To: design team
Subject: kick-off, radio-controlled tracked slope mower, 900 mm cut

Road, rail and river authorities still send people onto steep banks with hand-held machines. They need a tracked rotary mulching mower that the operator steers by radio from safe ground. We expect to build 200 a year.

Targets:
- Mows across slopes of up to 50 degrees, and straight up and down to 30 degrees.
- Cutting height set by radio, at least from 60 to 130 mm.
- Reaches 5 km/h on the flat, and holds itself on the slope when power fails.
- Fits on a trailer bed 1.4 m long and 1.4 m wide, and weighs no more than 500 kg with fuel.
- Runs 4.5 hours on one filling. Crews carry petrol in 10-litre steel cans, 345 x 165 mm in plan. They must swap a can on site, not pour on a bank.
- The front pushes branches aside and stands 3.2 kN rearward.

Safety:
- Blade tips stay below the 96.5 m/s that mower standards allow.
- Blades stand still within 5 s of a stop command.
- No single electrical fault may prevent a stop.
- A boot at either end must not reach the blades.

It works in mud, wet clippings, dust and thrown stones. Blades, tracks and all driving parts must be changed with hand tools and without lifting out the engine.

This is a premium professional machine. Cost matters, but a day lost on site costs the customer more than a better part.

Our shop cuts, forms, machines, welds and coats metal. The usual suppliers are within reach for castings, forgings, pressings, plastics, rubber, heat treatment, gears and electronics.

The designer's answer:

**What 50 degrees asks**

I size for 412 kg with a full can, or 4.04 kN. On 50 degrees, 3.1 kN of that pulls downhill. Two sprockets of 100 mm working radius would each need 3,100 / 2 x 0.1 = 155 N m to climb it, or about 175 N m with rolling losses. Across the slope the same 3.1 kN pushes sideways on the tracks' guide teeth, most of it on the lower track.

I estimate sideways tipping at 60 degrees with the cut at 70 mm, and at about 57 with it at 150. Along the fall line it comes at 51 degrees with the cut at 70 mm, and at 48 with the cut at 150. The machine therefore mows the steepest banks only across, and its controller measures pitch. From 30 degrees it warns and holds 2 km/h. At 40 degrees, or 35 with the cut over 100 mm, it stops the blades.

**Tracks beside the deck**

A deck ahead of the tracks would leave 1.4 - 0.9 = 0.5 m of trailer bed for the tracks, too short to stand on a bank. So the deck hangs between them. It is 926 mm wide, each 160 mm track runs 5 mm outside it, and the hub caps make the whole 1,260 mm wide.

**The engine rides on the deck**

An engine on the chassis would keep the lifted mass low. But its crankshaft stands only 190 mm from the blade spindle, and the required 70 mm of lift would skew the belt by atan(35/190) = 10 degrees each way, which a V-belt won't run at. Engine, generator and can therefore rise with the deck. The price is about 190 kg on the lift and a higher centre of gravity at long cut.

Four equal links of 200 mm keep the deck level from 50 to 150 mm. At the lowest cut the actuator needs an estimated 3.2 kN; it gives 6 kN, and its screw locks itself. The pivots are PTFE-lined bushes on hardened sleeves.

**Electric track drives**

Hydraulic motors would need pressure hoses across the moving lift, and separate brakes for parking. I choose a generator on the engine and a brushless 48 V drive at each sprocket.

- Torque: 8 N m x 25 gives 190 N m after losses, against 175. Peak is 400 N m.
- Speed: eight track pitches of 78.6 mm make 629 mm a turn; at 151 rpm that is 5.7 km/h. Rated torque lasts to 3 km/h.
- Holding: the spring-applied brake gives 20 x 25 = 500 N m.

The generator turns at 3,600 x 140/90 = 5,600 rpm and gives 5 kW. A small buffer battery covers peaks, and a brake resistor takes up to 2 kW downhill. The drives bolt to 10 mm plates, each braced by a gusset.

The sprocket is a pair of ductile iron castings whose pegs face each other, so mud falls out between them. At peak torque one pair of pegs carries 400 / 0.083 = 4.8 kN. Each 15 mm peg takes half at 17 mm from its root: 41 N m, or 124 MPa. With 800 halves a year, a sand-casting pattern pays, and the pegs get 2 degrees of draft.

**Wheels that guide against side thrust**

Twin discs run on either side of the track's teeth. On a roller, 2.5 kN at 55 mm tilts the disc with 140 N m. A single-row bearing has no base to resist that, so each disc gets a double-row angular contact bearing. I estimate 4.8 kN on one row, against 10 kN static.

Rollers are steel. The 226 mm end wheels are polyamide on steel hubs, since a bearing seat in polyamide would creep loose.

The front wheel and roller slide on a carriage, set by a threaded rod. A 230 N/mm spring, caged at 20 mm of compression, holds 4.6 kN. It yields another 6 mm to let a stone through, which frees 12 mm of track.

**One spindle, four swinging blades**

A fixed bar would pass every stump's blow to the spindle; swinging blades give way. The 17.7 kW engine drives them through an electromagnetic clutch with a brake and a B-section belt, 112 to 212 mm. The spindle turns at 1,902 rpm, so the tips run at 90 m/s. It gets 53.4 x 212/112 = 101 N m; I design for 107.

Each blade weighs about 0.4 kg with its centre at 350 mm, and pulls 0.4 x 0.35 x 199² = 5.5 kN. Beside its pivot hole that is 5,500 / (33 x 5) = 33 MPa. A fixed idler and a sprung one keep the slack run tight.

**Keeping boots and stones apart from the blades**

The deck's end lips stop 30 mm above the blades' plane. Rubber flaps hang 34 mm below them, 35 mm outside the tips, so a folded flap can't reach a blade. Beyond each flap a 20 mm bar crosses the blades' plane to stop a boot.

**Plate, tube and few tools**

At 200 a year, press tools for the deck and frames would not pay. Chassis, deck and deflector are laser-cut and folded plate with sawn tube, welded and powder coated. Frame plates, backbones and links are S355, and the deflector's arms S500MC; the deck's top, side walls and bridges are S235. The hood is vacuum-formed ASA: it needs one tool, and it lets the radio antenna work beneath it. Engine, clutch, generator, drives, tracks, actuator, batteries and radio are bought.

**Two ways to stop**

The stop button and the receiver each have two contacts, in separate channels. One drops the contactor and the engine relay, the other a main relay ahead of the engine relay, and each holds one enable input of both inverters. Either alone applies the brakes, releases the clutch and stops the engine. The processor won't arm with a welded contact.

Inverters sit on their motors, so each drive needs only a power pair and a signal lead. The rectifier's, starter's and engine's leads cross from deck to chassis in free loops. The fuel hose stays on the deck.

**Building and servicing it**

The welded chassis gets its electrics, running gear and drives, then links and actuator. The deck comes up from below with its spindle and idlers. The engine is lowered on, followed by generator, generator belt, clutch, blade belt, hatch and blades. Tracks, covers, deflector and hood come last.

The belt cover comes off with the engine in place, and the clutch drops out through the hatch, which frees the generator's belt. Each motor plate is open to the rear, so a drive comes out past the deck.

**Check against the brief**

- Across 50 degrees: to be tested. I estimate tipping at 57 to 60, but the tracks' grip and the engine's oil supply at that angle are unproven. The slope asks a grip of tan 50 = 1.2, which rubber lugs seldom find on wet grass; if they slip, the tracks need spikes. The engine's maker must approve 50 degrees, or it needs another oil system.
- Up and down 30 degrees: to be tested for grip. Torque is enough, and the blades run to 35 degrees even at high cut.
- Cutting height: met, 50 to 150 mm.
- Speed: met, 5.7 km/h. Holding: the brakes give 500 N m against 155; the tracks' grip is to be tested.
- Trailer bed: met, 1,268 mm long at either end of the lift and 1,260 mm wide.
- Mass: met, 412 kg.
- 4.5 hours: missed in heavy growth. Ten litres give about 21 kWh at the shaft, so 4.7 kW on average. Full power empties the can in 1.2 hours. Light mowing is to be tested. At full power 4.5 hours would take 4.5 / 1.2 = 3.8 cans, so I ask the buyer: may crews swap cans in heavy growth?
- Can swap: met; the holder is 346 x 166 mm inside, and a strap with two wing nuts holds the can.
- 3.2 kN on the front: met along the front beam, which backs the plate's upper edge from end to end. Missed at the plate's lower corners, which stand free 120 mm outside the arms: a free corner of the 4 mm plate folds at about 2 x 235 x 4²/4 = 1,880 N. Before release each must get a rib up to the beam, which the model lacks. A push 50 mm in from the beam's end puts 3.6 kN on one arm, which sees about 330 MPa. On the plate's upper corner it puts 3.8 kN there, 182 mm above the bolts instead of 167: 330 x 3.8/3.6 x 182/167 = 380 MPa. S355 would yield, so the arms are S500MC, which yields at 500 MPa and still folds in 5 mm as drawn. The push on that corner is to be tested, and so is whether the plate, which lies square across, turns branches aside.
- Tip speed: met, 90 m/s against 96.5 with the engine at 3,600 rpm. The limit comes at 3,876 rpm, so the governor's overshoot is to be measured.
- Blade stop: estimated at 3.5 s; to be tested.
- Single-fault stop: missed for the limit on pitch, where one wrong reading can keep the machine from stopping itself. For the stop button and the radio it is to be tested; the circuit has two channels for it.
- Boot guard: to be tested at low cut, missed at high cut. At 150 mm the bar's underside is 143 mm off the ground, and a boot fits under it. Each end needs a guard that reaches lower as the deck rises; the model lacks it.
- Mud and stones: to be tested.
- Hand-tool service: to be tested.
- Cost: not costed.

One weak spot I don't accept: the fall-line limit depends on the controller, and a wrong reading could tip the machine onto someone below. Before release it must get a separate pitch switch that opens a stop channel in time; its angle, and the way off the bank afterwards, have to be worked out, and a downhill stop from 5.7 km/h at that angle is to be tested, since the brakes' jolt could itself tip the machine. The model lacks the pitch switch.

Another stays open: if an end wheel took the whole side thrust, at 100 mm, its bearing row would see about 4.8 x 250/140 = 8.6 kN, close to its 10. The weight on the wheel and the track's pull have to be added, and a larger bearing fitted if the sum passes 10.

A weak spot I accept: when heavy cutting pulls the engine down to 2,400 rpm, the generator gives only about 3.2 kW, and the tracks slow once the buffer reaches its limit.

design.py (build123d, millimetres) builds the pieces and their assembly, and ends with product, the parts list, where each made piece names the folder of its shop programs. Its other words: bodies: what moves as one, the first standing still; joins: how the copies of a body hold; joints: a tree, each at 0 in the pose drawn; stops: copies that meet at the end of a range; loops: pins that close a linkage; couples: gears, screws, belts and cables; springs: their two ends; cables: drawn only; order: each copy with the way it comes from, and how far; show: about six seconds of the product at work; yearly: how many are made in a year; spec: the ratings, loads, sizes and flows of such a product; drives: what moves each axis; tools: tool points with their payload. Part 1 of 5:

FILE: design.py
"""Radio-controlled tracked slope mulcher, 90 cm cut. The deflector end (-x) is the front; the left side is -y."""
import functools
import math
from contextlib import contextmanager

from build123d import *


SIDES = {"left": -1, "right": 1}
PITCH = {3: 0.5, 4: 0.7, 5: 0.8, 6: 1, 8: 1.25, 10: 1.5, 12: 1.75, 16: 2}  # metric coarse threads
CLEAR = {3: 3.4, 4: 4.5, 5: 5.5, 6: 6.6, 8: 9, 10: 11, 12: 13.5, 16: 17.5}
LEAD_IN, JOURNAL_ROOT, SLEEVE_BORE = 0.5, 0.5, 12.5  # the bore of sleeves on M12 bolts

# Tracks
TRACK_Y, TRACK_W, TRACK_T = 548, 160, 20
TRACK_PITCHES, LUG_H, LUG_SWEEP = 31, 18, 42
TOOTH_W, TOOTH_H, TOOTH_BASE, TOOTH_TIP = 50, 26, 56, 28
WHEEL_X, WHEEL_Z, WHEEL_D = 385, 165, 226
ROLLER_X, ROLLER_D = 203, 136
ROLLER_Z = LUG_H + TRACK_T + ROLLER_D / 2
SPROCKET_X, SPROCKET_Z, SPROCKET_D = 299, 373, 186

# Wheel and roller discs, each on one double-row angular contact bearing behind a lip seal. Across a slope of 50 degrees the lower track's teeth push
# with 2.5 kN; all of it on one disc tilts it with 140 N m, and puts 4.8 kN on a row of balls that bears 10 kN at rest
DISC_GAP, DISC_W, DISC_EDGE, DISC_BOSS_D, DISC_BOSS_H = 28, 34, 6, 74, 43
DISC_LIP, DISC_LIP_D, CAP_THREAD = 3, 44, (12, 15)
BEARING_BORE, BEARING_D, BEARING_W = 25, 62, 25.4  # 3305-2RS
BEARING_SEAT_D = 61.985  # M7: the outer rings turn, so they sit tight, and always in steel
SEAL_BORE, SEAL_D, SEAL_W, SEAL_RING_L, SEAL_RING_NOSE = 35, 52, 7, 9, (1, 2.2)  # DIN 3760 AS, packed with grease, and the hardened ring that it runs on
WHEEL_HUB_GRIP, WHEEL_FLANGE_D, WHEEL_FLANGE_T = 0.08, 108, 8  # the steel hubs of the polyamide discs
WHEEL_RING_D, WHEEL_RING_T, WHEEL_RING_SUNK, WHEEL_PCD, WHEEL_SCREWS, WHEEL_HOLE_D = 114, 3, 6.5, 94, 6, 7  # a ring and six M6 clamp each disc on its hub's flange
CLIP_GROOVE_D, CLIP_GROOVE_W = 65, 2.15  # DIN 472, 62 x 2
CAP_D, CAP_FLANGE_D, CAP_H, CAP_T, CAP_CORNER, CAP_ROOT, CAP_SCREW_R, CAP_SCREWS = 78, 110, 20, 1.5, 5, 3, 48.5, 3
SLEEVE_D, SLEEVE_IN = 32, 2  # the welded sleeve, and how far it reaches into a disc
SLEEVE_L, DISC_BEARING = 2 * (DISC_GAP + SLEEVE_IN), SLEEVE_IN + SEAL_RING_L
DISC_CLIP = DISC_BEARING + BEARING_W
AXLE_D, AXLE_L, AXLE_THREAD = BEARING_BORE - 0.02, 2 * (DISC_GAP + DISC_CLIP - 0.4), (10, 22, 28)

# Sprockets
SPOKES, SPOKE_W, SPOKE_TURN, SPROCKET_RIM, SPROCKET_BOSS_D, SPROCKET_T, SPROCKET_EDGE = 8, 14, 17, 13, 68, 12, 3
PEG_D, PEG_R, PEG_ROOT, SPROCKET_GAP, CAST_DRAFT = 15, 83, 2, 60, 2
SPROCKET_HUB_D, SPROCKET_HUB_L = 52, 100
END_WASHER_D, END_WASHER_T = 45, 8  # its screw is tightened to 40 N m

# Track frames and tensioners
FRAME_T, FRAME_GAP, FRAME_TOP, FRAME_LOW, FRAME_FRONT, FRAME_REAR = 5, 41, 240, 182, -290, 300
GUIDE_X, STAY_X, GUIDE_Z, GUIDE_D = -121, 255, 208, 18
GUIDE_L = FRAME_GAP - 0.5  # it slides in between the coated plates, and the first 3 kN of its bolt spring them onto it
FRAME_SCREW_STEP, FRAME_SCREW_Z, FRAME_STAY_D = 82, 224, 12  # two screws under the outrigger
CARRIAGE_T, CARRIAGE_W, CARRIAGE_TAIL = 6, 39.5, -70
TENSION_OUT, TENSION_IN = 25, 36
ROD_Z, ROD_END, ROD_L, LUG_X, LUG_T = 152, 102, 420, 55, 15
# The recoil spring is caged on the rod at 4.6 kN, which the drive's pull round the front wheel reaches at 240 N m. At its stop it pushes with 6 kN and has
# given 12 mm of track: that lifts the track by 9 mm at the sprocket, where its teeth reach 16 past the pegs
RECOIL_X, RECOIL_D, RECOIL_BORE, RECOIL_L, RECOIL = -285, 25, 12.5, 158, 6  # 178 long when free

# Cross frames of tube, which follow the deck's outline
TUBE_W, TUBE_H, TUBE_WALL, VENT_D = 40, 60, 4, 6
STUB_X, CROSS_X, CROSS_Z, CROSS_GAP = 210, 525, 210, 8
OUTRIGGER_X = 237
EYE_Y, EYE_BOSS_D, EYE_BOSS_H = 240, 30, 24  # lashing eyes

# Track drives
MOTOR_PLATE_Y, MOTOR_PLATE_T, MOTOR_PLATE_REAR, GUSSET_T = 452, 10, 346, 8
DRIVE_PILOT_D, DRIVE_NOSE_D, DRIVE_PCD, DRIVE_HOLES, DRIVE_SHAFT_D, DRIVE_D, DRIVE_RATIO = 80, 70, 104, 8, 32, 124, 25
REDUCER_L, MOTOR_L, BRAKE_COVER_L = 100, 130, 60
INVERTER_W, INVERTER_L, INVERTER_H, INVERTER_FIN = 96, 104, 30, 16  # on the motor's side, with its fins in the open air
SHELF_Z, SHELF_T, SHELF_FRONT, SHELF_REAR = 438, 4, 212, 500

# Deck
CUT_D, CUT_Z, CUT_LOW, CUT_HIGH = 900, 70, 50, 150
DECK_Z, DECK_T, DECK_Y, DECK_X, SKIRT_Z = 215, 5, 463, 485, 66
DECK_FLAT, DECK_FACET, DECK_BREAK, DECK_SLOPE, LIP_LOW = 150, 25, 370, 30, 100  # a flap hangs 34 free, 35 outside the blades' tips
FLAP_W, FLAP_T, FLAP_BOLTS, FLAP_STEP, FLAP_BOLT_Z, STRIP_H, STRIP_T = 604, 6, 7, 90, 114, 26, 3
FOOT_BAR_D, FOOT_BAR_X, FOOT_BAR_Z, FOOT_BAR_FROM, FOOT_BAR_R = 20, 534, 73, 390, 50  # one at each end, across the blades' plane and 7 below it
BACKBONE_Y, BACKBONE_T = 125, 6
FRONT_WALL_T, REAR_WALL_X, WALL_VENT, WALL_VENT_STEP = 4, 166, (6, 40), 16  # the walls that close the belts' tunnel
HATCH_D, HATCH_NOSE_D, HATCH_LAP, HATCH_BOLT_R = 160, 44, 10, 97  # the clutch drops out here with its arm
BELT_WINDOWS = {-1: (-175, 110, 262), 1: (-205, 75, 280)}  # in the backbones, for belt and hand: from, to, and the sill or the lintel
IDLER_ACCESS = (-190, 216, 60, 328)  # in the right bridge, under the can holder
BRIDGE_Z, BRIDGE_T, BRIDGE_Y, BRIDGE_FRONT, BRIDGE_REAR = 312, 4, 385, -290, 190

# Lift: a parallelogram of four equal links
LINK_L, LINK_R, LINK_T, LINK_Y, LINK_SHAFT_AT, LINK_SHAFT_D, LINK_SHAFT_WALL = 200, 20, 10, 113, 40, 30, 4
TOWER_X, TOWER_Z, LINK_RISE, TOWER_T, TOWER_BOX_H = 472, 300, 120, 8, 120  # the lower links clear the deck at the highest cut
BEAM_X, BEAM_Z, BEAM_SIZE = 465, 475, 40
BUSH_BORE, BUSH_D, BUSH_FLANGE_D, BUSH_FLANGE = 20, 23, 30, 1.5
PIVOT_D, PIVOT_L, PIVOT_HEAD_D, PIVOT_HEAD = BUSH_BORE - 0.04, 12.5, 32, 4
RAM_TOP, RAM_FOOT, RAM_TAB_T, RAM_TAB_HOLE, RAM_PIN_D = (418, 478), (195, 258), 6, 10.5, 10  # the tabs have play in the forks for their coat and for two weldments
STRUT_Y, STRUT_FOOT, STRUT_TOP, STRUT_POST_D, STRUT_EYE, STRUT_THREAD = 495, (-160, 214), (97, 296), 20, 12, (13, 16)

# Blade drive
SPINDLE_D, SPINDLE_BEARING_D, SPINDLE_BEARING_W, SHOULDER_D = 35, 72, 17, 47  # 6207
SPINDLE_SEAT_D, HOUSING_SEAT_D, HUB_BORE_D = 35.015, 72.02, 35.02  # k6, H7 and H7
HOUSING_D, HOUSING_LOW, HOUSING_LIP, HOUSING_FLANGE_D, HOUSING_FLANGE_T, HOUSING_PCD, HOUSING_BOLTS = 90, 124, 4, 140, 12, 116, 6
SPACER_L, SPINDLE_THREAD, SPINDLE_CLIP = 46, (12, 28, 34), (75, 2.65)
CARRIER_Z, CARRIER_T, CARRIER_PCD, CARRIER_PILOT_D, HUB_FLANGE_D, HUB_FLANGE_T = 96, 10, 96, 60, 130, 15
BLADES, BLADE_PIVOT_R, BLADE_W, BLADE_T, BLADE_CRANK, BLADE_BEND_R, BLADE_BEVEL = 4, 280, 60, 5, 48, 13, 30
BLADE_BOLT_HOLE, BLADE_BUSH_D, BLADE_BUSH_L, BLADE_BUSH_HEAD_D, BLADE_BUSH_HEAD = 16.5, 26, 5.5, 50, 10  # its head lies 10.5 above the edge, whose tip rises 1.5 at speed
BLADE_BOLT_HEAD_D, BLADE_SINK_D = 33.6, 36  # ISO 10642, sunk in the bush's head
KEY_W, KEY_H, KEY_L, KEY_SEAT, KEY_HUB = 10, 8, 30, 5, 3.3  # DIN 6885; each hub on the spindle has two, which bear 54 MPa at 107 N m and 163 when the clutch slips
# ISO 4183 sections B and SPA: datum width, the belt's height, the datum line under the top, the groove's depth under that line, and the largest pulley with 34 degrees
BELT_B, BELT_A = (14, 11, 4.2, 11, 190), (11, 10, 2.8, 11, 118)
# The blade belt lies 158 degrees round the clutch and 152 round the spindle's pulley. With 490 N in its slack run it carries 120 N m to the blades (1900 rpm, 90 m/s),
# and lets the clutch's brake stop them in 3.5 s
BLADE_BELT_Z, CLUTCH_PITCH_D, SPINDLE_PITCH_D, PULLEY_RIM, PULLEY_HUB_TOP = 247, 112, 212, 25, 245
BACK_IDLER, BACK_IDLER_D, IDLER_PAD_D, IDLER_PAD_T = (-136, 125), 114, 50, 12
IDLER, IDLER_PITCH_D, IDLER_PIVOT, IDLER_REACH, IDLER_IN = (-195, 255), 112, (-240, 160), 185, 8  # the arm takes up 28 mm of belt each way
IDLER_BOSS_D, IDLER_BOSS_L, IDLER_TIP_R, IDLER_LUG_W, IDLER_LUG_T, IDLER_LUG_HOLE = 35, 48, 20, 32, 8, 19
SPRING_D, SPRING_WIRE, SPRING_COILS, SPRING_FREE, SPRING_L, SPRING_ROD_L = 28, 4, 22, 205, 140, 300  # the idler's spring pushes with 550 N
A_RIM, A_HUB_L, GENERATOR_GAP = 20, 30, 2  # the two pulleys of the generator's belt; the rotor's shoulder holds its pulley off the flange
GENERATOR, GENERATOR_BELT_Z, CRANK_PITCH_D, GENERATOR_PITCH_D, GENERATOR_SHAFT_D = (68, -232), 292, 140, 90, 20
GENERATOR_IN, GENERATOR_OUT = 19, 31  # it slides along x: 28 mm of slack to fit its belt, 47 mm to take up
GENERATOR_SLOTS, GENERATOR_HOLE_D = [(x, y) for x in (-37, 37) for y in (-85, 85)], 104

# Engine
CRANK_X, CRANK_D, CRANK_KEY, ENGINE_FEET = -190, 28.575, 6.35, 90  # SAE vertical shaft, feet on a circle of 254
CRANK_BORE, GENERATOR_BORE = (CRANK_D, CRANK_KEY, 3.1), (GENERATOR_SHAFT_D, 6, 2.8)  # the pulleys' bores, with the width and depth of their keyways
ENGINE_PLATE_T, ENGINE_PLATE_Y, ENGINE_PLATE_FRONT, ENGINE_PLATE_REAR, ENGINE_EAR, TORQUE_STOP_R = 6, 166, -334, -32, (-262, 275), 92
CLUTCH_LEAD_AT, CLUTCH_LEAD_HOLE = (-308, -42), 16
ENGINE_Z = BRIDGE_Z + ENGINE_PLATE_T
ENGINE_PLATE_BOLTS = [(x, s * y) for x, y in (ENGINE_EAR, (-48, 150)) for s in (-1, 1)]  # each stands clear of the engine above it
TUNNEL_BOLTS, TUNNEL_LUG, TUNNEL_LUG_T = [(-12, 150), (165, 150)], 32, 10  # the cover over the belts: two bolts in the right bridge, one in a lug
GUARD_T, GUARD_Y, GUARD_KNEE, GUARD_REAR, GUARD_NOSE, GUARD_LOW, GUARD_TOP, GUARD_LIP = 2, 250, -189, -23, 170, 82, 282, 22
GUARD_SIDE_BOLTS, GUARD_NOSE_AT, GUARD_NOSE_BOLTS = [(-39, 236), (-39, 264)], 120, (116, 147)
MESH_D, MESH_STEP, MESH_LOW, MESH_ROWS, MESH_FROM, MESH_SIDE, MESH_NOSE = 8, 11, 108, 11, 20, 12, 7  # the guards' perforated fields; holes in a row of each
BAFFLE_X, BAFFLE_L, BAFFLE_Z, BAFFLE_BOLT_Y, BAFFLE_BOLT_STEP = -70, 100, 67, 160, 60

# Covers and can
COVER_T, COVER_FRONT, COVER_REAR, COVER_LEFT, COVER_RIGHT, COVER_Z, COVER_FOOT = 2, -30, 178, -335, 105, 438, 26
VENTS, VENT_STEP = 22, 8.5
COVER_SCREWS_X = (-8, 156)
GRILLE_SLOT, GRILLE_STEP, GRILLE_COLUMNS, GRILLE_ROWS = (38, 4), 6.5, 28, (365, 407)  # 83 cm2 of inlet in the right wall, and as much outlet behind the generator
COVER_NOTCHES, COVER_NOTCH_Z = {COVER_FRONT: [(-106, -80), (60, 94)], COVER_REAR - COVER_T: [(-99, -48), (63, 89)]}, 338  # for the cables, from y to y
FAN_SIZE, FAN_T, FAN_Y, FAN_RISE = 92, 38, 62, 22  # rectifier and brake resistor are finned tunnels, each with a fan behind the inlet
RESISTOR_X, RESISTOR_L, RECTIFIER_X, RECTIFIER_L, COOLER_THREAD = 26, 150, 122, 90, 13
CAN_X, CAN_Y, CAN_L, CAN_W, CAN_H, CAN_HANDLE = -29, 272, 345, 165, 245, 285
HOLDER_T, HOLDER_PLAY, HOLDER_TOP, HOLDER_LOW = 3, 0.5, 188, 90
HOLDER_BOLTS = [(x, y) for x in (-120, 120) for y in (-70, 70)]
STRAP_X, STRAP_W, STRAP_T, STRAP_HOOK, STRAP_STUDS = 14, 30, 2, 7, {-1: 135, 1: 70}

# Deflector
ARM_Y, ARM_T, ARM_FLANGE, ARM_BEND_R, DEFLECTOR_Y, DEFLECTOR_T = 310, 5, 30, 8, 430, 4
DEFLECTOR_PROFILE = [(-720, 394), (-720, 355), (-610, 290), (-595, 250)]
DEFLECTOR_BEAM, DEFLECTOR_BEAM_Y, DEFLECTOR_TIE = (-696, 379), DEFLECTOR_Y, (-538, 258)  # the beam backs the plate's upper corners
DEFLECTOR_BOLTS, DEFLECTOR_LUG_T, DEFLECTOR_NECK, DEFLECTOR_BEAM_WALL, TIE_D = [(-575, 212), (-575, 160)], 12, 48, 2, 14
ARM_HOLE, ARM_HOLE_D = (-660, 377), 8

# Electrical box, batteries and switches
BOX_X, BOX_Y, BOX_L, BOX_W, BOX_H, BOX_T, BUFFER_H = 322, -268, 196, 200, 96, 2, 15
BOX_FEET = [(x, y) for x in (-83, 83) for y in (-84, 84)]
LID_SKIRT, LID_PLAY, GASKET_T, GASKET_SQUEEZE, LID_SCREW_Y, LID_SCREW_DOWN, CLINCH_HOLE_D = 23, 0.7, 8, 2.6, 70, 8, 5.4
ANTENNA_AT, ANTENNA_D, ANTENNA_H, ANTENNA_STUD = (-32, -20), 28, 45, (16, 12)  # on the lid, under the plastic hood
CONTACTOR_AT, CONTACTOR_STEP, FUSE_AT, FUSE_STEP, MINUS_AT, MINUS_H = (-59, -38), 56, (-68, 34), 52, (-38, 22), 38
BOARD_AT, BOARD_L, BOARD_W, BOARD_T, BOARD_HOLES, BOARD_RISE = (32, 0), 110, 170, 2, (60, 160), 12
DIODE_AT, DIODE_STEP, DIODE_H = (-55, 62), 30, 12  # on the box's left wall
GLAND_Z, GLAND_STEP, GLAND_PLAY = 62, 38, 0.4  # a lead rises from its plug and bends into them; a socket spanner goes between them and under the lid's skirt
SIDE_GLANDS, REAR_GLANDS = ([(d, (k - 2) * GLAND_STEP) for k, d in enumerate(row)] for row in ((20, 20, 16, 20, 16), (16, 16, 20, 20, 16)))  # thread and place
BATTERY_X, BATTERY_L, BATTERY_H, STARTER_BATTERY, BUFFER_BATTERY = 332, 176, 120, (208, 87), (302, 100)  # middle and width
CLAMP_Y, CLAMP_W, CLAMP_T, CLAMP_FOOT, BATTERY_STOP = 252, 60, 2, 26, (120, 20, 4)
BATTERY_POST_ASIDE, BATTERY_POST_H, CLAMP_EAR = 22, 12, (30, 110)
LIMITER_AT, LIMITER_SIZE, LIMITER_STEP, LIMITER_BASE = (332, 380), (110, 40, 35), 122, 3  # on the shelf beside the buffer
TOWER_CABLE_HOLE, TOWER_CABLE_D = (470, 355), 25
CLIP_X, CLIP_W, CLIP_T, CLIP_TAIL, ENGINE_CLIPS = 158, 15, 2, 10, [(-90, 10), (-58, 12), (76, 16)]  # cable clips, each with its y and its size
STOP_X, KEY_SWITCH_X, PANEL_Z, PANEL_T, PANEL_W, KEY_TALL = 380, 333, 583, 4, 80, 42

# Hood: its section from the middle outward, each as y and nine points (x, z) from the front over the top to the rear
HOOD_SHEET, HOOD_WALL, HOOD_SWELL = 4, 3, 0.1  # the formed wall comes out a little thicker
HOOD_ROWS = [
    (0, [(195, 410), (207, 523), (221, 572), (260, 601), (340, 607), (412, 602), (472, 573), (509, 514), (534, 410)]),
    (120, [(192, 410), (205, 523), (220, 572), (259, 601), (340, 607), (410, 602), (468, 573), (504, 514), (530, 410)]),
    (170, [(158, 410), (186, 523), (210, 577), (251, 610), (336, 614), (412, 608), (469, 577), (504, 515), (530, 410)]),
    (215, [(100, 410), (158, 523), (196, 583), (241, 619), (332, 621), (410, 613), (465, 578), (498, 515), (524, 410)]),
    (285, [(94, 410), (152, 523), (194, 583), (239, 619), (328, 621), (404, 611), (455, 575), (486, 514), (511, 410)]),
    (345, [(116, 410), (168, 523), (206, 578), (249, 610), (325, 613), (396, 603), (443, 570), (472, 512), (495, 410)]),
    (388, [(147, 410), (189, 520), (219, 564), (258, 589), (322, 595), (386, 587), (430, 558), (459, 506), (480, 410)]),
    (412, [(172, 410), (206, 516), (231, 552), (262, 572), (308, 576), (358, 570), (406, 541), (441, 490), (465, 410)]),
    (426, [(192, 410), (219, 512), (239, 546), (264, 566), (298, 571), (332, 563), (360, 536), (392, 480), (432, 410)]),
    (450, [(210, 410), (228, 508), (244, 542), (266, 561), (294, 566), (322, 559), (342, 532), (357, 480), (378, 410)]),
    (466, [(220, 410), (234, 490), (248, 524), (269, 541), (294, 545), (317, 539), (334, 517), (346, 474), (358, 410)]),
    (474, [(228, 410), (240, 456), (253, 482), (272, 496), (294, 499), (314, 495), (329, 479), (340, 450), (350, 410)]),
]
HOOD_KNOTS = [0, 11, 17, 22, 29, 36, 42, 49, 59]  # how far along a section its points lie
HOOD_RIM = [(80, 523), (350, 523, 120), (414, 508, 45), (452, 444, 15), (560, 420)]  # its lower edge, seen from the side
STOP_HOLE_D, KEY_HOLE_D, LAMP_HOLE_D = 48, 32, 12
# Spots on the hood's right half: place, and the skin's normal there as its turn about z from +x and its rise
HOOD_SIDE_SPOT, HOOD_REAR_SPOT = ((296, 436, 569), 90, 80), ((515, 172, 474), 2, 13)
WHITE_LAMP_SPOT, AMBER_LAMP_SPOT = ((213, 406, 538), 138, 27), ((507, 201, 489), 11, 14)
HOOD_WASHER_T, HOOD_BRACKET_T, HOOD_BRACKET_W = 1, 4, 36
STUD_HOLE_D, STUD_NECK_D, STUD_BALL_D, STUD_COLLAR, GROMMET_HEAD = 14, 6, 9, 3, 3  # a ball stud under each wing is pushed into a grommet

# Bought units
TRACK_LUG_TOP, TRACK_LUG_BASE = 15, 30
SUMP_R, CYLINDER_Z, CYLINDER_W, HEAD_FROM, HEAD_TO, ROCKER_TO = 108, 135, 110, 215, 265, 298
SHROUD_LOW, SHROUD_KNEE, SHROUD_TOP, SHROUD_Y, SHROUD_WAIST = 190, 284, 304, 220, 160
SCREEN_R, SCREEN_TOP, SCREEN_RIM, SCREEN_SCREW_TURN, SCREEN_RIB_TURN, AIR_CLEANER_TOP = 118, 356, 4, 55, 80, 362
SILENCER, SILENCER_ENDS, SILENCER_D, SHIELD_D = (-204, 7), (-300, 260), 84, 110
OIL_FILTER, OIL_FILTER_D, OIL_FILTER_END, FUEL_FILTER, STARTER = (22, 39), 68, 230, (48, -260, 48), (52, 137)
FUEL_PUMP, CONTROLLER_X, CONTROLLER_W = (122, -72), 42, 100
CLUTCH_Z, CLUTCH_D, CLUTCH_H, CRANK_END = 235, 144, 47, 237
GENERATOR_D, GENERATOR_H, GENERATOR_FLANGE = 150, 112, (150, 194, 10)
CAN_NECK_X, CAN_CAP_TOP = 123, 300
RAM_TUBE_D, RAM_ROD_D, RAM_MOTOR_D, RAM_MOTOR_OFF, RAM_EYE, RAM_FORK = 38, 25, 42, 46, 28, 8.2
STRUT_TUBE_D, STRUT_ROD_D, STRUT_TUBE_L, STRUT_FITTING = 20, 8, 150, 38
WHITE_LAMP, AMBER_LAMP, LAMP_H, LAMP_PAD = (52, 20, 5), (24, 24, 12), 6, 3  # length, width and corner of the lenses
HEXAGON = {6: (10, 4, 5.2), 8: (13, 5.3, 6.8), 10: (16, 6.4, 8.4), 12: (18, 7.5, 10.8), 16: (24, 10, 14.8)}  # ISO 4017 and 4032: flats, head, nut
FLANGED = {6: (10, 6.6, 14.2, 1.1), 8: (13, 8.1, 18, 1.2), 10: (15, 9.2, 22.3, 1.5), 12: (16, 11.5, 26.6, 1.8), 16: (21, 14.4, 35, 2.4)}  # DIN 6921: flats, head, flange, its edge
FLANGE_NUTS = {6: (10, 6, 14.2, 1.1), 12: (18, 12, 26, 1.8)}  # DIN 6923
WELD_NUTS = {6: (11, 5, 0.4), 8: (14, 6.5, 0.5), 10: (17, 8, 0.65)}  # DIN 929: flats, height, centring collar
WELD_HOLE = {6: 8, 8: 10.5, 10: 12.5}  # DIN 929: the holes that take the collars
GLAND_SIZES = {16: (19, 23, 8, 10, 22, 5), 20: (25, 27, 9, 13, 26, 6)}  # flats, height, thread's length, bore; the locknut's flats and height
BUTTON_HEADS = {3: (5.7, 1.65, 2), 4: (7.6, 2.2, 2.5), 6: (10.5, 3.3, 4)}  # ISO 7380: head, height, socket

# Sizes that follow from those above
FRAME_Y = TRACK_Y - FRAME_GAP / 2 - FRAME_T  # inner face of a track frame
FACET_TAN = math.tan(math.radians(DECK_FACET))
KNEE_Y = DECK_Y + (CROSS_GAP + TUBE_W / 2) / math.cos(math.radians(DECK_FACET)) - (STUB_X - DECK_FLAT) * FACET_TAN
CROSS_Y = KNEE_Y - (CROSS_X - STUB_X) * FACET_TAN
MITRE = (90 - DECK_FACET) / 2
DIAGONAL_L = math.hypot(CROSS_X - STUB_X, KNEE_Y - CROSS_Y)
OUTRIGGER_L = FRAME_Y + FRAME_GAP + 2 * FRAME_T - MOTOR_PLATE_Y - MOTOR_PLATE_T
LINK_DROP = (CUT_LOW + CUT_HIGH) / 2 - CUT_Z  # the links lie level at half the lift
MAST_X, MAST_Z = TOWER_X - math.sqrt(LINK_L**2 - LINK_DROP**2), TOWER_Z - LINK_DROP
RAM_L = math.dist(RAM_TOP, RAM_FOOT)
LOWER_BEARING_Z = HOUSING_LOW + HOUSING_LIP
UPPER_BEARING_Z = LOWER_BEARING_Z + SPINDLE_BEARING_W + SPACER_L
PULLEY_Z = UPPER_BEARING_Z + SPINDLE_BEARING_W
HUB_Z = CARRIER_Z + 1
SPINDLE_L = PULLEY_HUB_TOP - HUB_Z - 2
BLADE_DROP = CARRIER_Z - BLADE_BUSH_L - CUT_Z
BLADE_TIP = math.sqrt((CUT_D / 2) ** 2 - (BLADE_W / 2) ** 2) - BLADE_PIVOT_R
BLADE_EDGE_FROM = BLADE_CRANK + BLADE_DROP / math.tan(math.radians(30)) + 8
IDLER_ARM_Z, IDLER_TIP = DECK_Z + BUSH_FLANGE + 0.5, (IDLER_PIVOT[0], IDLER_PIVOT[1] + IDLER_REACH)
IDLER_OUT = round(math.degrees(math.asin((IDLER_TIP[0] - IDLER_TIP_R - BRIDGE_FRONT - BRIDGE_T) / IDLER_REACH)), 2)  # with no belt on, the arm's tip lies on the bridge's wall
IDLER_SLEEVE_L = IDLER_BOSS_L + 2 * (IDLER_ARM_Z - DECK_Z)
GENERATOR_HUB_L = A_HUB_L - GENERATOR_GAP
GENERATOR_BOLTS = [(GENERATOR[0] + (GENERATOR_OUT - GENERATOR_IN) / 2 + x, GENERATOR[1] + y) for x, y in GENERATOR_SLOTS]
TUNNEL_LUG_AT = (REAR_WALL_X - TUNNEL_LUG / 2, TUNNEL_LUG / 2 - BACKBONE_Y)
SHELF_TOP = SHELF_Z + SHELF_T
LIMITER_SCREWS = [(LIMITER_AT[0] + e * LIMITER_STEP / 2, LIMITER_AT[1]) for e in (-1, 1)]
BOX_Z = SHELF_TOP + BUFFER_H
CLAMP_H = BATTERY_H + GASKET_T - GASKET_SQUEEZE  # its pad is of the same foam as the lid's gasket


def cut_height_lengths(top, foot):
    """The length of a strut from the chassis point top to the deck point foot, at the lowest and the highest cut."""
    shift = TOWER_X - math.sqrt(LINK_L**2 - ((CUT_HIGH - CUT_LOW) / 2) ** 2) - MAST_X
    return [math.dist(top, (foot[0] + shift, foot[1] + cut - CUT_Z)) for cut in (CUT_LOW, CUT_HIGH)]


RAM_OUT, RAM_IN = cut_height_lengths(RAM_TOP, RAM_FOOT)


# ---------------------------------------------------------------- sketches and features
MIN = (Align.CENTER, Align.CENTER, Align.MIN)
MAX = (Align.CENTER, Align.CENTER, Align.MAX)


def polar(radius, degrees, about=(0, 0)):
    return about[0] + radius * math.cos(math.radians(degrees)), about[1] + radius * math.sin(math.radians(degrees))


def outline(corners):
    """A face through corners (x, y), or (x, y, radius) where the corner is rounded."""
    points, runs = [Vector(c[0], c[1]) for c in corners], []
    for k, (corner, point) in enumerate(zip(corners, points)):
        if len(corner) < 3 or not corner[2]:
            runs.append([point])
            continue
        back, ahead = (points[k - 1] - point).normalized(), (points[(k + 1) % len(points)] - point).normalized()
        half = math.radians(back.get_angle(ahead)) / 2
        reach = corner[2] / math.tan(half)
        runs.append([point + back * reach, point + (back + ahead).normalized() * (corner[2] / math.sin(half) - corner[2]), point + ahead * reach])
    edges = []
    for run, following in zip(runs, runs[1:] + runs[:1]):
        if len(run) == 3:
            edges.append(Edge.make_three_point_arc(*run))
        if (following[0] - run[-1]).length > 1e-5:
            edges.append(Edge.make_line(run[-1], following[0]))
    face = Face(Wire(edges))
    return face if face.normal_at().Z > 0 else -face


def panel(x0, y0, x1, y1, radius=0):
    return outline([(x0, y0, radius), (x1, y0, radius), (x1, y1, radius), (x0, y1, radius)])


def folded(points, t, radius=None):
    """The section of a sheet that is folded at points; the metal lies to the left of the line."""
    radius, line = radius or t, [Vector(*p) for p in points]
    ways = [(b - a).normalized() for a, b in zip(line, line[1:])]
    near, far = [], []
    for point, before, after in zip(line, ways[:1] + ways, ways + ways[-1:]):
        turn = before.cross(after).Z
        across = point + Vector(0, 0, 1).cross(before + after) * (t / (1 + before.dot(after)))
        radii = (0, 0) if abs(turn) < 1e-9 else (radius + t, radius) if turn > 0 else (radius, radius + t)
        near.append((point.X, point.Y, radii[0]))
        far.append((across.X, across.Y, radii[1]))
    return outline(near + far[::-1])


def setback(angle, t, radius=None):
    """From the outer corner of a fold to where its bend begins; the inside radius is one thickness unless it is given."""
    return ((radius or t) + t) * math.tan(math.radians(abs(angle)) / 2)


def bend(plane, start, end, angle, t, radius=None):
    """Adds a bend along the edge start to end of a sheet that lies on plane, to the left of that edge; a positive angle folds up.
    Gives the plane of the flange: x runs from end back to start, y away from the bend."""
    a, b = plane.from_local_coords(start), plane.from_local_coords(end)
    along, radius = (a - b).normalized(), radius or t
    hinge = Axis(b + plane.z_dir * (t + radius if angle > 0 else -radius), along if angle > 0 else -along)
    add(Solid.revolve(Face(Wire.make_polygon([a, b, b + plane.z_dir * t, a + plane.z_dir * t])), abs(angle), hinge))
    turned = lambda v: v.rotate(Axis((0, 0, 0), hinge.direction), abs(angle))
    return Plane(hinge.position + turned(b - hinge.position), along, turned(plane.z_dir))


def holes(d, spots, plane=Plane.XY, depth=30):
    """Round holes through the sheet that lies on plane."""
    add([Solid.make_cylinder(d / 2, depth + 1, Plane(plane.from_local_coords((*spot, -1)), plane.x_dir, plane.z_dir)) for spot in spots], mode=Mode.SUBTRACT)


def slots(d, travel, spots, plane=Plane.XY, depth=30):
    """Slots along x through the sheet that lies on plane."""
    half = (travel + d) / 2
    extrude([plane * panel(x - half, y - d / 2, x + half, y + d / 2, d / 2) for x, y in spots], depth, mode=Mode.SUBTRACT)


def tapped(d, thread, depth, spots, plane):
    """Blind tapped holes into the face on plane."""
    core = (d - PITCH[d]) / 2
    section = Plane.XZ * outline([(0, 0), (d / 2, 0), (d / 2, -thread), (core, -thread), (core, -depth), (0, -depth - 0.6 * core)])
    hole = Solid.revolve(section, 360, Axis.Z)
    add([plane.location * Pos(*spot) * hole for spot in spots], mode=Mode.SUBTRACT)


def turned(profile, mode=Mode.ADD):
    """Revolves the half section (radius, z) about z."""
    revolve(Plane.XZ * outline(profile), Axis.Z, mode=mode)


def ring(bore, d, z0, z1, edge=LEAD_IN):
    """The half section of a sleeve with its edges broken."""
    a, b = bore / 2, d / 2
    return [(a + edge, z0), (b - edge, z0), (b, z0 + edge), (b, z1 - edge), (b - edge, z1), (a + edge, z1), (a, z1 - edge), (a, z0 + edge)]


def clip_groove(seat, z, d, width):
    turned([(seat - 1, z), (d / 2, z), (d / 2, z + width), (seat - 1, z + width)], Mode.SUBTRACT)


def keyway(bore, width, depth, z0, z1):
    """A keyway through a hub, on its +x side."""
    extrude(Plane.XY.offset(z0) * panel(0, -width / 2, bore / 2 + depth, width / 2), z1 - z0, mode=Mode.SUBTRACT)


def circle_of(radius, count, first=0, about=(0, 0)):
    return [polar(radius, first + 360 * k / count, about) for k in range(count)]


def facing(z, up=1):
    return Plane((0, 0, z), (1, 0, 0), (0, 0, up))


def spokes(face, z, turns):
    """Copies of a face at the height z, turned about z."""
    return [Pos(0, 0, z) * Rot(0, 0, turn) * face for turn in turns]


def belt_line(wheels, grow=0):
    """The face inside a band that runs anticlockwise round wheels (x, y, radius), grown outward; a negative radius presses on its back."""
    edges, runs = [], band_runs(wheels)
    for (x, y, r), (_, arrive), (_, leave), (nx, ny, nr) in zip(wheels, runs[-1:] + runs, runs, wheels[1:] + wheels[:1]):
        wrap = (leave - arrive) % 360 if r > 0 else -((arrive - leave) % 360)
        edges.append(Edge.make_three_point_arc(*[polar(r + grow, arrive + wrap * f, (x, y)) for f in (0, 0.5, 1)]))
        edges.append(Edge.make_line(polar(r + grow, leave, (x, y)), polar(nr + grow, leave, (nx, ny))))
    return Face(Wire(edges))


def band_runs(wheels):
    """For each wheel, the length of the run that leaves it and the angle of that run's outward normal."""
    runs = []
    for (x, y, r), (nx, ny, nr) in zip(wheels, wheels[1:] + wheels[:1]):
        gap = math.hypot(nx - x, ny - y)
        runs.append((math.sqrt(gap**2 - (r - nr) ** 2), math.degrees(math.atan2(ny - y, nx - x) - math.acos((r - nr) / gap))))
    return runs


def box_tube(w, h, length, mitres=(0, 0), wall=TUBE_WALL):
    """Adds a tube along x, centred, w wide and h high; mitres lengthen its +y side at each end."""
    with BuildSketch(Plane.YZ, mode=Mode.PRIVATE) as section:
        RectangleRounded(w, h, 2 * wall)
        RectangleRounded(w - 2 * wall, h - 2 * wall, wall, mode=Mode.SUBTRACT)
    extrude(section.sketch, length / 2 + w, both=True)
    a, b = (w * math.tan(math.radians(m)) for m in mitres)
    extrude(outline([(-length / 2 + a, -w), (length / 2 - b, -w), (length / 2 + b, w), (-length / 2 - a, w)]), h, both=True, mode=Mode.INTERSECT)


def at(x=0, y=0, z=0, up=(0, 0, 1), along=None):
    """The place whose z axis is up and whose x axis is along."""
    along = along or ((1, 0, 0) if abs(Vector(up).normalized().X) < 1e-6 else Vector(0, 1, 0).cross(Vector(up)))
    return Location(Plane((x, y, z), along, up))


def on_hood(spot, side):
    """The place of a spot on the hood, its z axis out of the skin and its x axis level."""
    (x, y, z), turn, rise = spot
    level, height = polar(1, rise)
    nx, ny = polar(1, side * turn)
    return at(x, side * y, z, (nx * level, ny * level, height), (-ny, nx, 0))


# ---------------------------------------------------------------- running gear
def bearing_hub(outside):
    """Adds a hub with the given outer corners: a lip shields the seal, the bearing sits between a shoulder and a circlip, and the boss centres the cap."""
    seat, seal, boss = BEARING_SEAT_D / 2, SEAL_D / 2, DISC_BOSS_D / 2
    turned([(DISC_LIP_D / 2, 0), *outside, (boss, DISC_W), (boss, DISC_BOSS_H - 1), (boss - 1, DISC_BOSS_H), (seat + 1, DISC_BOSS_H), (seat, DISC_BOSS_H - 1), (seat, DISC_BEARING),
            (seal + 0.35, DISC_BEARING), (seal, DISC_BEARING - 1), (seal, DISC_LIP), (DISC_LIP_D / 2, DISC_LIP)])
    clip_groove(seat, DISC_CLIP, CLIP_GROOVE_D, CLIP_GROOVE_W)


CAP_SPOTS, WHEEL_SPOTS, WHEEL_FLANGE_Z = circle_of(CAP_SCREW_R, CAP_SCREWS, 90), circle_of(WHEEL_PCD / 2, WHEEL_SCREWS), DISC_W - WHEEL_FLANGE_T


def make_wheel_hub():
    """Its flange is tapped for the disc's screws and for the cap's."""
    barrel, r, e = DISC_BOSS_D / 2, WHEEL_FLANGE_D / 2, LEAD_IN
    with BuildPart() as hub:
        bearing_hub([(barrel - 1, 0), (barrel, 2), (barrel, WHEEL_FLANGE_Z, JOURNAL_ROOT), (r - e, WHEEL_FLANGE_Z), (r, WHEEL_FLANGE_Z + e), (r, DISC_W - e), (r - e, DISC_W)])
        holes(6, WHEEL_SPOTS, facing(WHEEL_FLANGE_Z))
        holes(4, CAP_SPOTS, facing(WHEEL_FLANGE_Z))
    return hub.part


def make_wheel_disc():
    """Its bore only centres it. It is clamped between the hub's flange and a ring, and the tighter as it warms and swells."""
    bore, outer, inner = (DISC_BOSS_D - WHEEL_HUB_GRIP) / 2, WHEEL_FLANGE_D / 2 + 0.5, WHEEL_RING_D / 2 + 0.5
    with BuildPart() as wheel:
        turned([(bore + 1, WHEEL_RING_SUNK), (inner, WHEEL_RING_SUNK), (inner, 0), (WHEEL_D / 2, 0, 3), (WHEEL_D / 2, DISC_W, DISC_EDGE), (outer, DISC_W), (outer, WHEEL_FLANGE_Z),
                (bore + 1, WHEEL_FLANGE_Z), (bore, WHEEL_FLANGE_Z - 1), (bore, WHEEL_RING_SUNK + 1)])
        holes(WHEEL_HOLE_D, WHEEL_SPOTS)
    return wheel.part


def make_wheel_ring():
    with BuildPart() as clamp:
        Cylinder(WHEEL_RING_D / 2, WHEEL_RING_T, align=MIN)
        holes(DISC_BOSS_D + 1, [(0, 0)])
        holes(CLEAR[6], WHEEL_SPOTS)
    return clamp.part


def make_seal_ring():
    """It is clamped between the sleeve and the bearing; its nose leads the seal's lips on."""
    a, b, e, (drop, nose) = BEARING_BORE / 2 + 0.05, SEAL_BORE / 2, LEAD_IN, SEAL_RING_NOSE
    with BuildPart() as race:
        turned([(a + e, 0), (b - e, 0), (b, e), (b, SEAL_RING_L - nose), (b - drop, SEAL_RING_L), (a + e, SEAL_RING_L), (a, SEAL_RING_L - e), (a, e)])
    return race.part


def make_roller_disc():
    with BuildPart() as roller:
        bearing_hub([(ROLLER_D / 2, 0, 3), (ROLLER_D / 2, DISC_W, DISC_EDGE)])
        tapped(4, *CAP_THREAD, CAP_SPOTS, facing(DISC_W))
    return roller.part


def make_hub_cap():
    """Drawn as it is spun: the inside of its crown lies on z = 0 and its flange is on top."""
    inner, deep = CAP_D / 2 - CAP_T, CAP_H - CAP_T
    with BuildPart() as cap:
        turned([(0, 0), (inner, 0, CAP_CORNER), (inner, deep, CAP_ROOT + CAP_T), (CAP_FLANGE_D / 2, deep), (CAP_FLANGE_D / 2, deep - CAP_T),
                (CAP_D / 2, deep - CAP_T, CAP_ROOT), (CAP_D / 2, -CAP_T, CAP_CORNER + CAP_T), (0, -CAP_T)])
        holes(CLEAR[4], circle_of(CAP_SCREW_R, CAP_SCREWS, -90))
    return cap.part


def make_axle_sleeve():
    with BuildPart() as sleeve:
        turned(ring(BEARING_BORE + 0.2, SLEEVE_D, 0, SLEEVE_L))
    return sleeve.part


def shaft(d, length, screw, thread, depth):
    """Adds a plain shaft that is tapped at both ends."""
    turned([(0, 0), (d / 2 - 1, 0), (d / 2, 1), (d / 2, length - 1), (d / 2 - 1, length), (0, length)])
    for end in (facing(0, -1), facing(length)):
        tapped(screw, thread, depth, [(0, 0)], end)


def make_axle():
    with BuildPart() as axle:
        shaft(AXLE_D, AXLE_L, *AXLE_THREAD)
    return axle.part


def sprocket_windows():
    """The openings between the spokes."""
    with BuildSketch() as windows:
        Circle(SPROCKET_D / 2 - SPROCKET_RIM)
        Circle(SPROCKET_BOSS_D / 2, mode=Mode.SUBTRACT)
        with PolarLocations(SPROCKET_D / 4, SPOKES):
            Rectangle(SPROCKET_D / 2, SPOKE_W, mode=Mode.SUBTRACT)
        fillet(windows.vertices(), 5)
    return windows.sketch


SPROCKET_PARTING = (SPROCKET_GAP + SPROCKET_T) / 2


def sprocket_casting(stock=0):
    """Half of a lantern sprocket, z = 0 in the middle of the track; stock is left on both ends of the hub."""
    low, high, end, r = SPROCKET_GAP / 2, SPROCKET_GAP / 2 + SPROCKET_T, SPROCKET_HUB_L / 2 + stock, SPROCKET_HUB_D / 2
    lean = math.tan(math.radians(CAST_DRAFT))
    with BuildPart() as casting:
        with BuildSketch(facing(SPROCKET_PARTING)) as wheel:
            Circle(SPROCKET_D / 2)
            add(sprocket_windows(), mode=Mode.SUBTRACT)
        extrude(wheel.sketch, SPROCKET_T / 2, both=True, taper=CAST_DRAFT)
        fillet(casting.edges().group_by(Axis.Z)[-1], SPROCKET_EDGE)
        turned([(0, -stock), (r - stock * lean, -stock), (r + low * lean, low, 3), (r + 5, low), (r + 4.5, high), (r + (end - high) * lean, high, 3), (r, end), (0, end)])
        with Locations(*[(*spot, 1) for spot in circle_of(PEG_R, SPOKES)]):
            Cone(PEG_D / 2 - low * lean, PEG_D / 2, low - 1, align=MIN)
        fillet(casting.edges().filter_by(GeomType.CIRCLE).filter_by(lambda edge: abs(edge.radius - PEG_D / 2) < 0.01), PEG_ROOT)
    return casting.part


def make_sprocket_half():
    """Two halves face each other on the shaft; the track's teeth enter between their pegs."""
    bore, end = DRIVE_SHAFT_D / 2 + 0.01, SPROCKET_HUB_L / 2
    with BuildPart() as half:
        add(sprocket_casting())
        turned([(0, 0), (bore + 1, 0), (bore, 1), (bore, end - 1), (bore + 1, end), (0, end)], Mode.SUBTRACT)
        keyway(DRIVE_SHAFT_D, KEY_W, KEY_HUB, 0, end)
    return half.part


def make_end_washer():
    with BuildPart() as washer:
        Cylinder(END_WASHER_D / 2, END_WASHER_T, align=MIN)
        holes(CLEAR[12], [(0, 0)])
    return washer.part


# ---------------------------------------------------------------- track frames; upright plates are drawn in side view
FRAME_SCREWS = [(OUTRIGGER_X + e * FRAME_SCREW_STEP / 2, FRAME_SCREW_Z) for e in (-1, 1)]


def make_frame_plate():
    with BuildPart() as plate:
        extrude(outline([(FRAME_FRONT, FRAME_LOW, 10), (ROLLER_X - 45, FRAME_LOW, 15), (ROLLER_X - 28, ROLLER_Z - 30, 24), (ROLLER_X + 24, ROLLER_Z - 30, 24), (ROLLER_X + 70, FRAME_LOW - 12, 30),
                         (WHEEL_X + 34, WHEEL_Z - 48, 26), (WHEEL_X + 34, WHEEL_Z + 22, 26), (FRAME_REAR + 10, FRAME_TOP, 10), (FRAME_FRONT, FRAME_TOP)]), FRAME_T)
        holes(SLEEVE_D + 0.4, [(ROLLER_X, ROLLER_Z), (WHEEL_X, WHEEL_Z)])
        holes(CLEAR[12], [(GUIDE_X, GUIDE_Z), (STAY_X, GUIDE_Z)])
        holes(CLEAR[6], FRAME_SCREWS)
    return plate.part


def make_frame_top():
    with BuildPart() as strip:
        extrude(panel(FRAME_FRONT, -FRAME_GAP / 2, FRAME_REAR, FRAME_GAP / 2), FRAME_T)
    return strip.part


def rod_lug(width, top):
    with BuildPart() as lug:
        extrude(outline([(-width / 2, -15, 8), (width / 2, -15, 8), (width / 2, top - ROD_Z), (-width / 2, top - ROD_Z)]), LUG_T)
        holes(CLEAR[12], [(0, 0)])
    return lug.part


def make_tension_lug():
    return rod_lug(FRAME_GAP, FRAME_TOP - 15)


def make_carriage_lug():
    return rod_lug(CARRIAGE_W - 2 * CARRIAGE_T, FRAME_TOP - 15)


def make_carriage_plate():
    """Carries the front wheel and the front roller, and slides under the frame's top strip."""
    top = FRAME_TOP - FRAME_T - 0.5
    with BuildPart() as plate:
        extrude(outline([(-WHEEL_X - 34, WHEEL_Z - 48, 26), (-ROLLER_X - 70, FRAME_LOW - 12, 30), (-ROLLER_X - 24, ROLLER_Z - 30, 24), (-ROLLER_X + 24, ROLLER_Z - 30, 24), (-ROLLER_X + 60, ROD_Z - 15, 20),
                         (CARRIAGE_TAIL - 50, ROD_Z - 15, 8), (CARRIAGE_TAIL - 45, FRAME_LOW - 8, 8), (CARRIAGE_TAIL + 14, FRAME_LOW - 8, 5), (CARRIAGE_TAIL + 14, top, 5), (FRAME_FRONT - 30, top, 20), (-WHEEL_X - 34, WHEEL_Z + 22, 26)]), CARRIAGE_T)
        holes(SLEEVE_D + 0.4, [(-ROLLER_X, ROLLER_Z), (-WHEEL_X, WHEEL_Z)])
        with BuildSketch():
            with Locations((GUIDE_X + (TENSION_OUT - TENSION_IN) / 2, GUIDE_Z)):
                SlotCenterToCenter(TENSION_OUT + TENSION_IN, GUIDE_D + 0.4)
        extrude(amount=CARRIAGE_T, mode=Mode.SUBTRACT)
    return plate.part


def make_guide_spacer():
    with BuildPart() as spacer:
        turned(ring(SLEEVE_BORE, GUIDE_D, 0, GUIDE_L))
    return spacer.part


# ---------------------------------------------------------------- chassis
def make_frame_stub():
    with BuildPart() as tube:
        box_tube(TUBE_W, TUBE_H, FRAME_Y - KNEE_Y, (0, MITRE))
    return tube.part


def make_frame_diagonal():
    with BuildPart() as tube:
        box_tube(TUBE_W, TUBE_H, DIAGONAL_L, (-MITRE, MITRE))
    return tube.part


def make_cross_tube():
    with BuildPart() as tube:
        box_tube(TUBE_W, TUBE_H, 2 * CROSS_Y, (MITRE, MITRE))
        holes(VENT_D, [(0, 0)], facing(-TUBE_H / 2), 2 * TUBE_WALL)  # vent and drain
    return tube.part


def make_outrigger():
    with BuildPart() as tube:
        box_tube(TUBE_H, TUBE_W, OUTRIGGER_L)
    return tube.part


def make_eye_boss():
    with BuildPart() as boss:
        turned(ring(12, EYE_BOSS_D, 0, EYE_BOSS_H))
    return boss.part


DRIVE_TAPPED = circle_of(DRIVE_PCD / 2, DRIVE_HOLES, 180 / DRIVE_HOLES)
DRIVE_BOLTS = DRIVE_TAPPED[1:-1]
GUSSET_X = OUTRIGGER_X - TUBE_H / 2 - GUSSET_T


def make_motor_plate():
    """Its seat is open to the rear, so that a drive comes out with the deck in place."""
    gap = DRIVE_NOSE_D / 2 + 0.5
    with BuildPart() as plate:
        extrude(outline([(GUSSET_X, FRAME_TOP), (OUTRIGGER_X + 55, FRAME_TOP), (MOTOR_PLATE_REAR, SPROCKET_Z - 75, 20), (MOTOR_PLATE_REAR, SPROCKET_Z - gap, 5), (SPROCKET_X, SPROCKET_Z - gap),
                         (SPROCKET_X, SPROCKET_Z + gap), (MOTOR_PLATE_REAR, SPROCKET_Z + gap, 5), (MOTOR_PLATE_REAR, SHELF_Z), (GUSSET_X, SHELF_Z, 6)]), MOTOR_PLATE_T)
        holes(DRIVE_PILOT_D + 0.6, [(SPROCKET_X, SPROCKET_Z)])
        holes(CLEAR[10], [(SPROCKET_X + x, SPROCKET_Z + z) for x, z in DRIVE_BOLTS])
    return plate.part

def make_motor_gusset():
    """Braces the motor plate on the outrigger against the track's pull; x = 0 is the plate and y = 0 the track frame's top."""
    high = SHELF_Z - FRAME_TOP - 12
    with BuildPart() as gusset:
        extrude(outline([(0, 0), (OUTRIGGER_L, 0), (OUTRIGGER_L, TUBE_W - 6, 4), (40, TUBE_W + 38, 40), (12, high, 4), (0, high)]), GUSSET_T)
    return gusset.part


def make_tower_plate():
    top, front, rear = BEAM_Z + BEAM_SIZE / 2 + 8, BEAM_X - 35, CROSS_X + TUBE_W / 2
    with BuildPart() as plate:
        extrude(outline([(CROSS_X - TUBE_W / 2, FRAME_TOP), (rear, FRAME_TOP), (rear, FRAME_TOP + TOWER_BOX_H + 6, 12), (SHELF_REAR + 14, SHELF_Z - 18, 60), (BEAM_X + 28, top, 8), (front, top, 8), (front, TOWER_Z, 30), (TOWER_X + 4, FRAME_TOP + 8, 20)]), TOWER_T)
        holes(SLEEVE_BORE, [(TOWER_X, TOWER_Z), (TOWER_X, TOWER_Z + LINK_RISE)])
        holes(10, [(BEAM_X, BEAM_Z), (CROSS_X, FRAME_TOP + 16)])  # vent the beam and the box
        holes(TOWER_CABLE_D, [TOWER_CABLE_HOLE])
    return plate.part


def make_tower_box():
    """Stands on the cross tube between the tower plates: it takes the deck's moment, and guards the links."""
    with BuildPart() as tube:
        box_tube(TUBE_W, TOWER_BOX_H, 2 * BACKBONE_Y)
    return tube.part


def make_tower_beam():
    with BuildPart() as tube:
        box_tube(BEAM_SIZE, BEAM_SIZE, 2 * BACKBONE_Y)
    return tube.part


def make_tower_tab():
    reach = BEAM_X - BEAM_SIZE / 2 - RAM_TOP[0]
    with BuildPart() as tab:
        extrude(outline([(-11, -11, 10), (reach, BEAM_Z - RAM_TOP[1] - BEAM_SIZE / 2), (reach, BEAM_Z - RAM_TOP[1] + BEAM_SIZE / 2), (-11, 11, 10)]), RAM_TAB_T)
        holes(RAM_TAB_HOLE, [(0, 0)])
    return tab.part


def shelf(side):
    inner, outer, flat = BACKBONE_Y + TOWER_T, MOTOR_PLATE_Y + MOTOR_PLATE_T / 2, SHELF_FRONT + setback(90, SHELF_T)
    free = inner + 22  # the lift's masts pass here
    corners = [(flat, free), (BEAM_X - 60, free, 20), (BEAM_X - 35, inner), (SHELF_REAR, inner), (SHELF_REAR, free + 42, 6), (SHELF_REAR - 42, free + 42, 8), (SHELF_REAR - 42, 360, 40), (SPROCKET_X + 85, outer - 30, 20), (MOTOR_PLATE_REAR, outer), (flat, outer)]
    with BuildPart() as plate:
        extrude(Plane.XY.offset(SHELF_Z) * outline(corners), SHELF_T)
        lip = bend(Plane.XY.offset(SHELF_Z), (flat, MOTOR_PLATE_Y), (flat, free), -90, SHELF_T)
        extrude(lip * panel(0, 0, MOTOR_PLATE_Y - free, 22), SHELF_T)
        if side < 0:
            holes(CLEAR[6], [(BOX_X + x, -BOX_Y + y) for x, y in BOX_FEET], facing(SHELF_Z))
            mirror(about=Plane.XZ, mode=Mode.REPLACE)
        else:
            holes(CLEAR[6], CLAMP_SCREWS, facing(SHELF_Z))
            holes(4, LIMITER_SCREWS, facing(SHELF_Z))
    return plate.part


CLAMP_SCREWS = [(BATTERY_X + e * (BATTERY_L / 2 + CLAMP_FOOT - 8), CLAMP_Y + y) for e in (-1, 1) for y in (-18, 18)]


def make_shelf_left():
    return shelf(-1)


def make_shelf_right():
    return shelf(1)


def make_switch_bracket():
    foot, back = BEAM_Z + BEAM_SIZE / 2 + PANEL_T, BEAM_X - 14
    with BuildPart() as bracket:
        extrude(Plane.XZ * folded([(BEAM_X + 12, foot), (back, foot), (back, PANEL_Z), (KEY_SWITCH_X - 28, PANEL_Z)], PANEL_T), PANEL_W / 2, both=True)
        holes(22.3, [(STOP_X, 0), (KEY_SWITCH_X, 0)], facing(PANEL_Z - PANEL_T))  # IEC 60947-5-1 panel holes
    return bracket.part


def hood_seat(spot, more=0):
    """Where the rubber mount under a spot of the hood stands, or a point so much more below it: along its level direction from the spot, and its height."""
    out, up = polar(HOOD_WALL + BUFFER_H + more, spot[2])
    return -out, spot[0][2] - up


def hood_bracket(seat, rise, hole, line):
    """Folded along line in the plane of the mount's axis, x pointing out of the hood."""
    (x, z), (out, up) = seat, polar(1, rise)
    with BuildPart() as bracket:
        extrude(Plane.XZ * folded(line, HOOD_BRACKET_T), HOOD_BRACKET_W / 2, both=True)
        holes(hole, [(0, 0)], Plane(at(x, 0, z, (-out, 0, -up))), 6)
    return bracket.part


def make_hood_side_bracket():
    seat, rise = hood_seat(HOOD_SIDE_SPOT, STUD_COLLAR + GROMMET_HEAD), HOOD_SIDE_SPOT[2]
    knee = polar(24, rise + 90, seat)
    return hood_bracket(seat, rise, STUD_HOLE_D, [polar(13, rise - 90, seat), knee, (knee[0], SHELF_TOP)])


def make_hood_rear_bracket():
    seat, rise = hood_seat(HOOD_REAR_SPOT), HOOD_REAR_SPOT[2]
    heel = seat[0] + (seat[1] - SHELF_TOP) * math.tan(math.radians(rise))
    return hood_bracket(seat, rise, CLEAR[6], [(heel - 28, SHELF_TOP), (heel, SHELF_TOP), polar(12, rise + 90, seat)])


def make_battery_stop():
    long, high, t = BATTERY_STOP
    with BuildPart() as stop:
        extrude(outline([(-long / 2, 0), (long / 2, 0), (long / 2, high, 6), (-long / 2, high, 6)]), t)
    return stop.part


def tapped_post(d, length):
    with BuildPart() as post:
        r = d / 2
        turned([(0, 0), (r - 1, 0), (r, 1), (r, length - 1), (r - 1, length), (0, length)])
        tapped(6, *STRUT_THREAD, [(0, 0)], facing(length))
    return post.part


def make_frame_stay():
    """Plug welded to a track frame's inner plate; the outer plate is screwed to it, and so held for welding."""
    return tapped_post(FRAME_STAY_D, FRAME_GAP)


def make_strut_boss():
    return tapped_post(STRUT_POST_D, FRAME_Y - STRUT_Y - STRUT_EYE / 2)


def make_strut_post():
    return tapped_post(STRUT_POST_D, STRUT_Y - STRUT_EYE / 2 - BRIDGE_Y)


# ---------------------------------------------------------------- deflector
def make_deflector_lug():
    x, front, low = -CROSS_X - TUBE_W / 2, DEFLECTOR_BOLTS[0][0] - 22, DEFLECTOR_BOLTS[1][1] - 20
    with BuildPart() as lug:
        extrude(outline([(front, low, 14), (x - 8, low, 14), (x, CROSS_Z - TUBE_H / 2), (x, FRAME_TOP - 4), (front, FRAME_TOP - 4, 14)]), DEFLECTOR_LUG_T)
        holes(12, DEFLECTOR_BOLTS)
    return lug.part


def deflector_arm(side):
    beam, tube = DEFLECTOR_BEAM[0] + BEAM_SIZE / 2, -CROSS_X - TUBE_W / 2 - 6
    knee, heel = (Vector(*p) for p in DEFLECTOR_PROFILE[2:])
    way = (heel - knee).normalized()
    upper, lower = (tuple(p + Vector(-way.Y, way.X) * DEFLECTOR_T)[:2] for p in (knee + way * 10, heel))  # the plate's lip lies here
    neck, back = (beam + 28, DEFLECTOR_BEAM[1] + 12), (-CROSS_X + 14, FRAME_TOP + 6)
    web = Plane.XZ.offset(ARM_Y - ARM_T)
    with BuildPart() as arm:
        extrude(web * outline([(beam, DEFLECTOR_BEAM[1] + 14), (beam, DEFLECTOR_BEAM[1] - 14), (beam + 14, DEFLECTOR_BEAM[1] - 16), (knee.X + 8, knee.Y + 4), upper, lower, (tube - DEFLECTOR_NECK, DEFLECTOR_BOLTS[0][1]), (tube - DEFLECTOR_NECK, DEFLECTOR_BOLTS[1][1] - 20, 14),
                               (tube, DEFLECTOR_BOLTS[1][1] - 20, 14), (tube, FRAME_TOP + 2, 8), (back[0] - 4, FRAME_TOP + 2), back, neck]), ARM_T)
        flange = bend(web, back, neck, -90, ARM_T, ARM_BEND_R)
        extrude(flange * panel(0, 0, math.dist(back, neck), ARM_FLANGE - setback(90, ARM_T, ARM_BEND_R)), ARM_T)
        holes(SLEEVE_BORE, DEFLECTOR_BOLTS, web)
        holes(ARM_HOLE_D, [ARM_HOLE], web)
        if side > 0:
            mirror(about=Plane.XZ, mode=Mode.REPLACE)
    return arm.part


def make_deflector_arm_left():
    return deflector_arm(-1)


def make_deflector_arm_right():
    return deflector_arm(1)


def make_deflector_plate():
    with BuildPart() as plate:
        extrude(Plane.XZ * folded(DEFLECTOR_PROFILE, DEFLECTOR_T), DEFLECTOR_Y, both=True)
    return plate.part


def make_deflector_beam():
    with BuildPart() as tube:
        box_tube(BEAM_SIZE, BEAM_SIZE, 2 * DEFLECTOR_BEAM_Y, wall=DEFLECTOR_BEAM_WALL)
    return tube.part


def make_deflector_tie():
    with BuildPart() as tie:
        Cylinder(TIE_D / 2, 2 * (ARM_Y - ARM_T))
    return tie.part


# ---------------------------------------------------------------- deck
def deck_half_width(x):
    return DECK_Y - max(abs(x) - DECK_FLAT, 0) * FACET_TAN
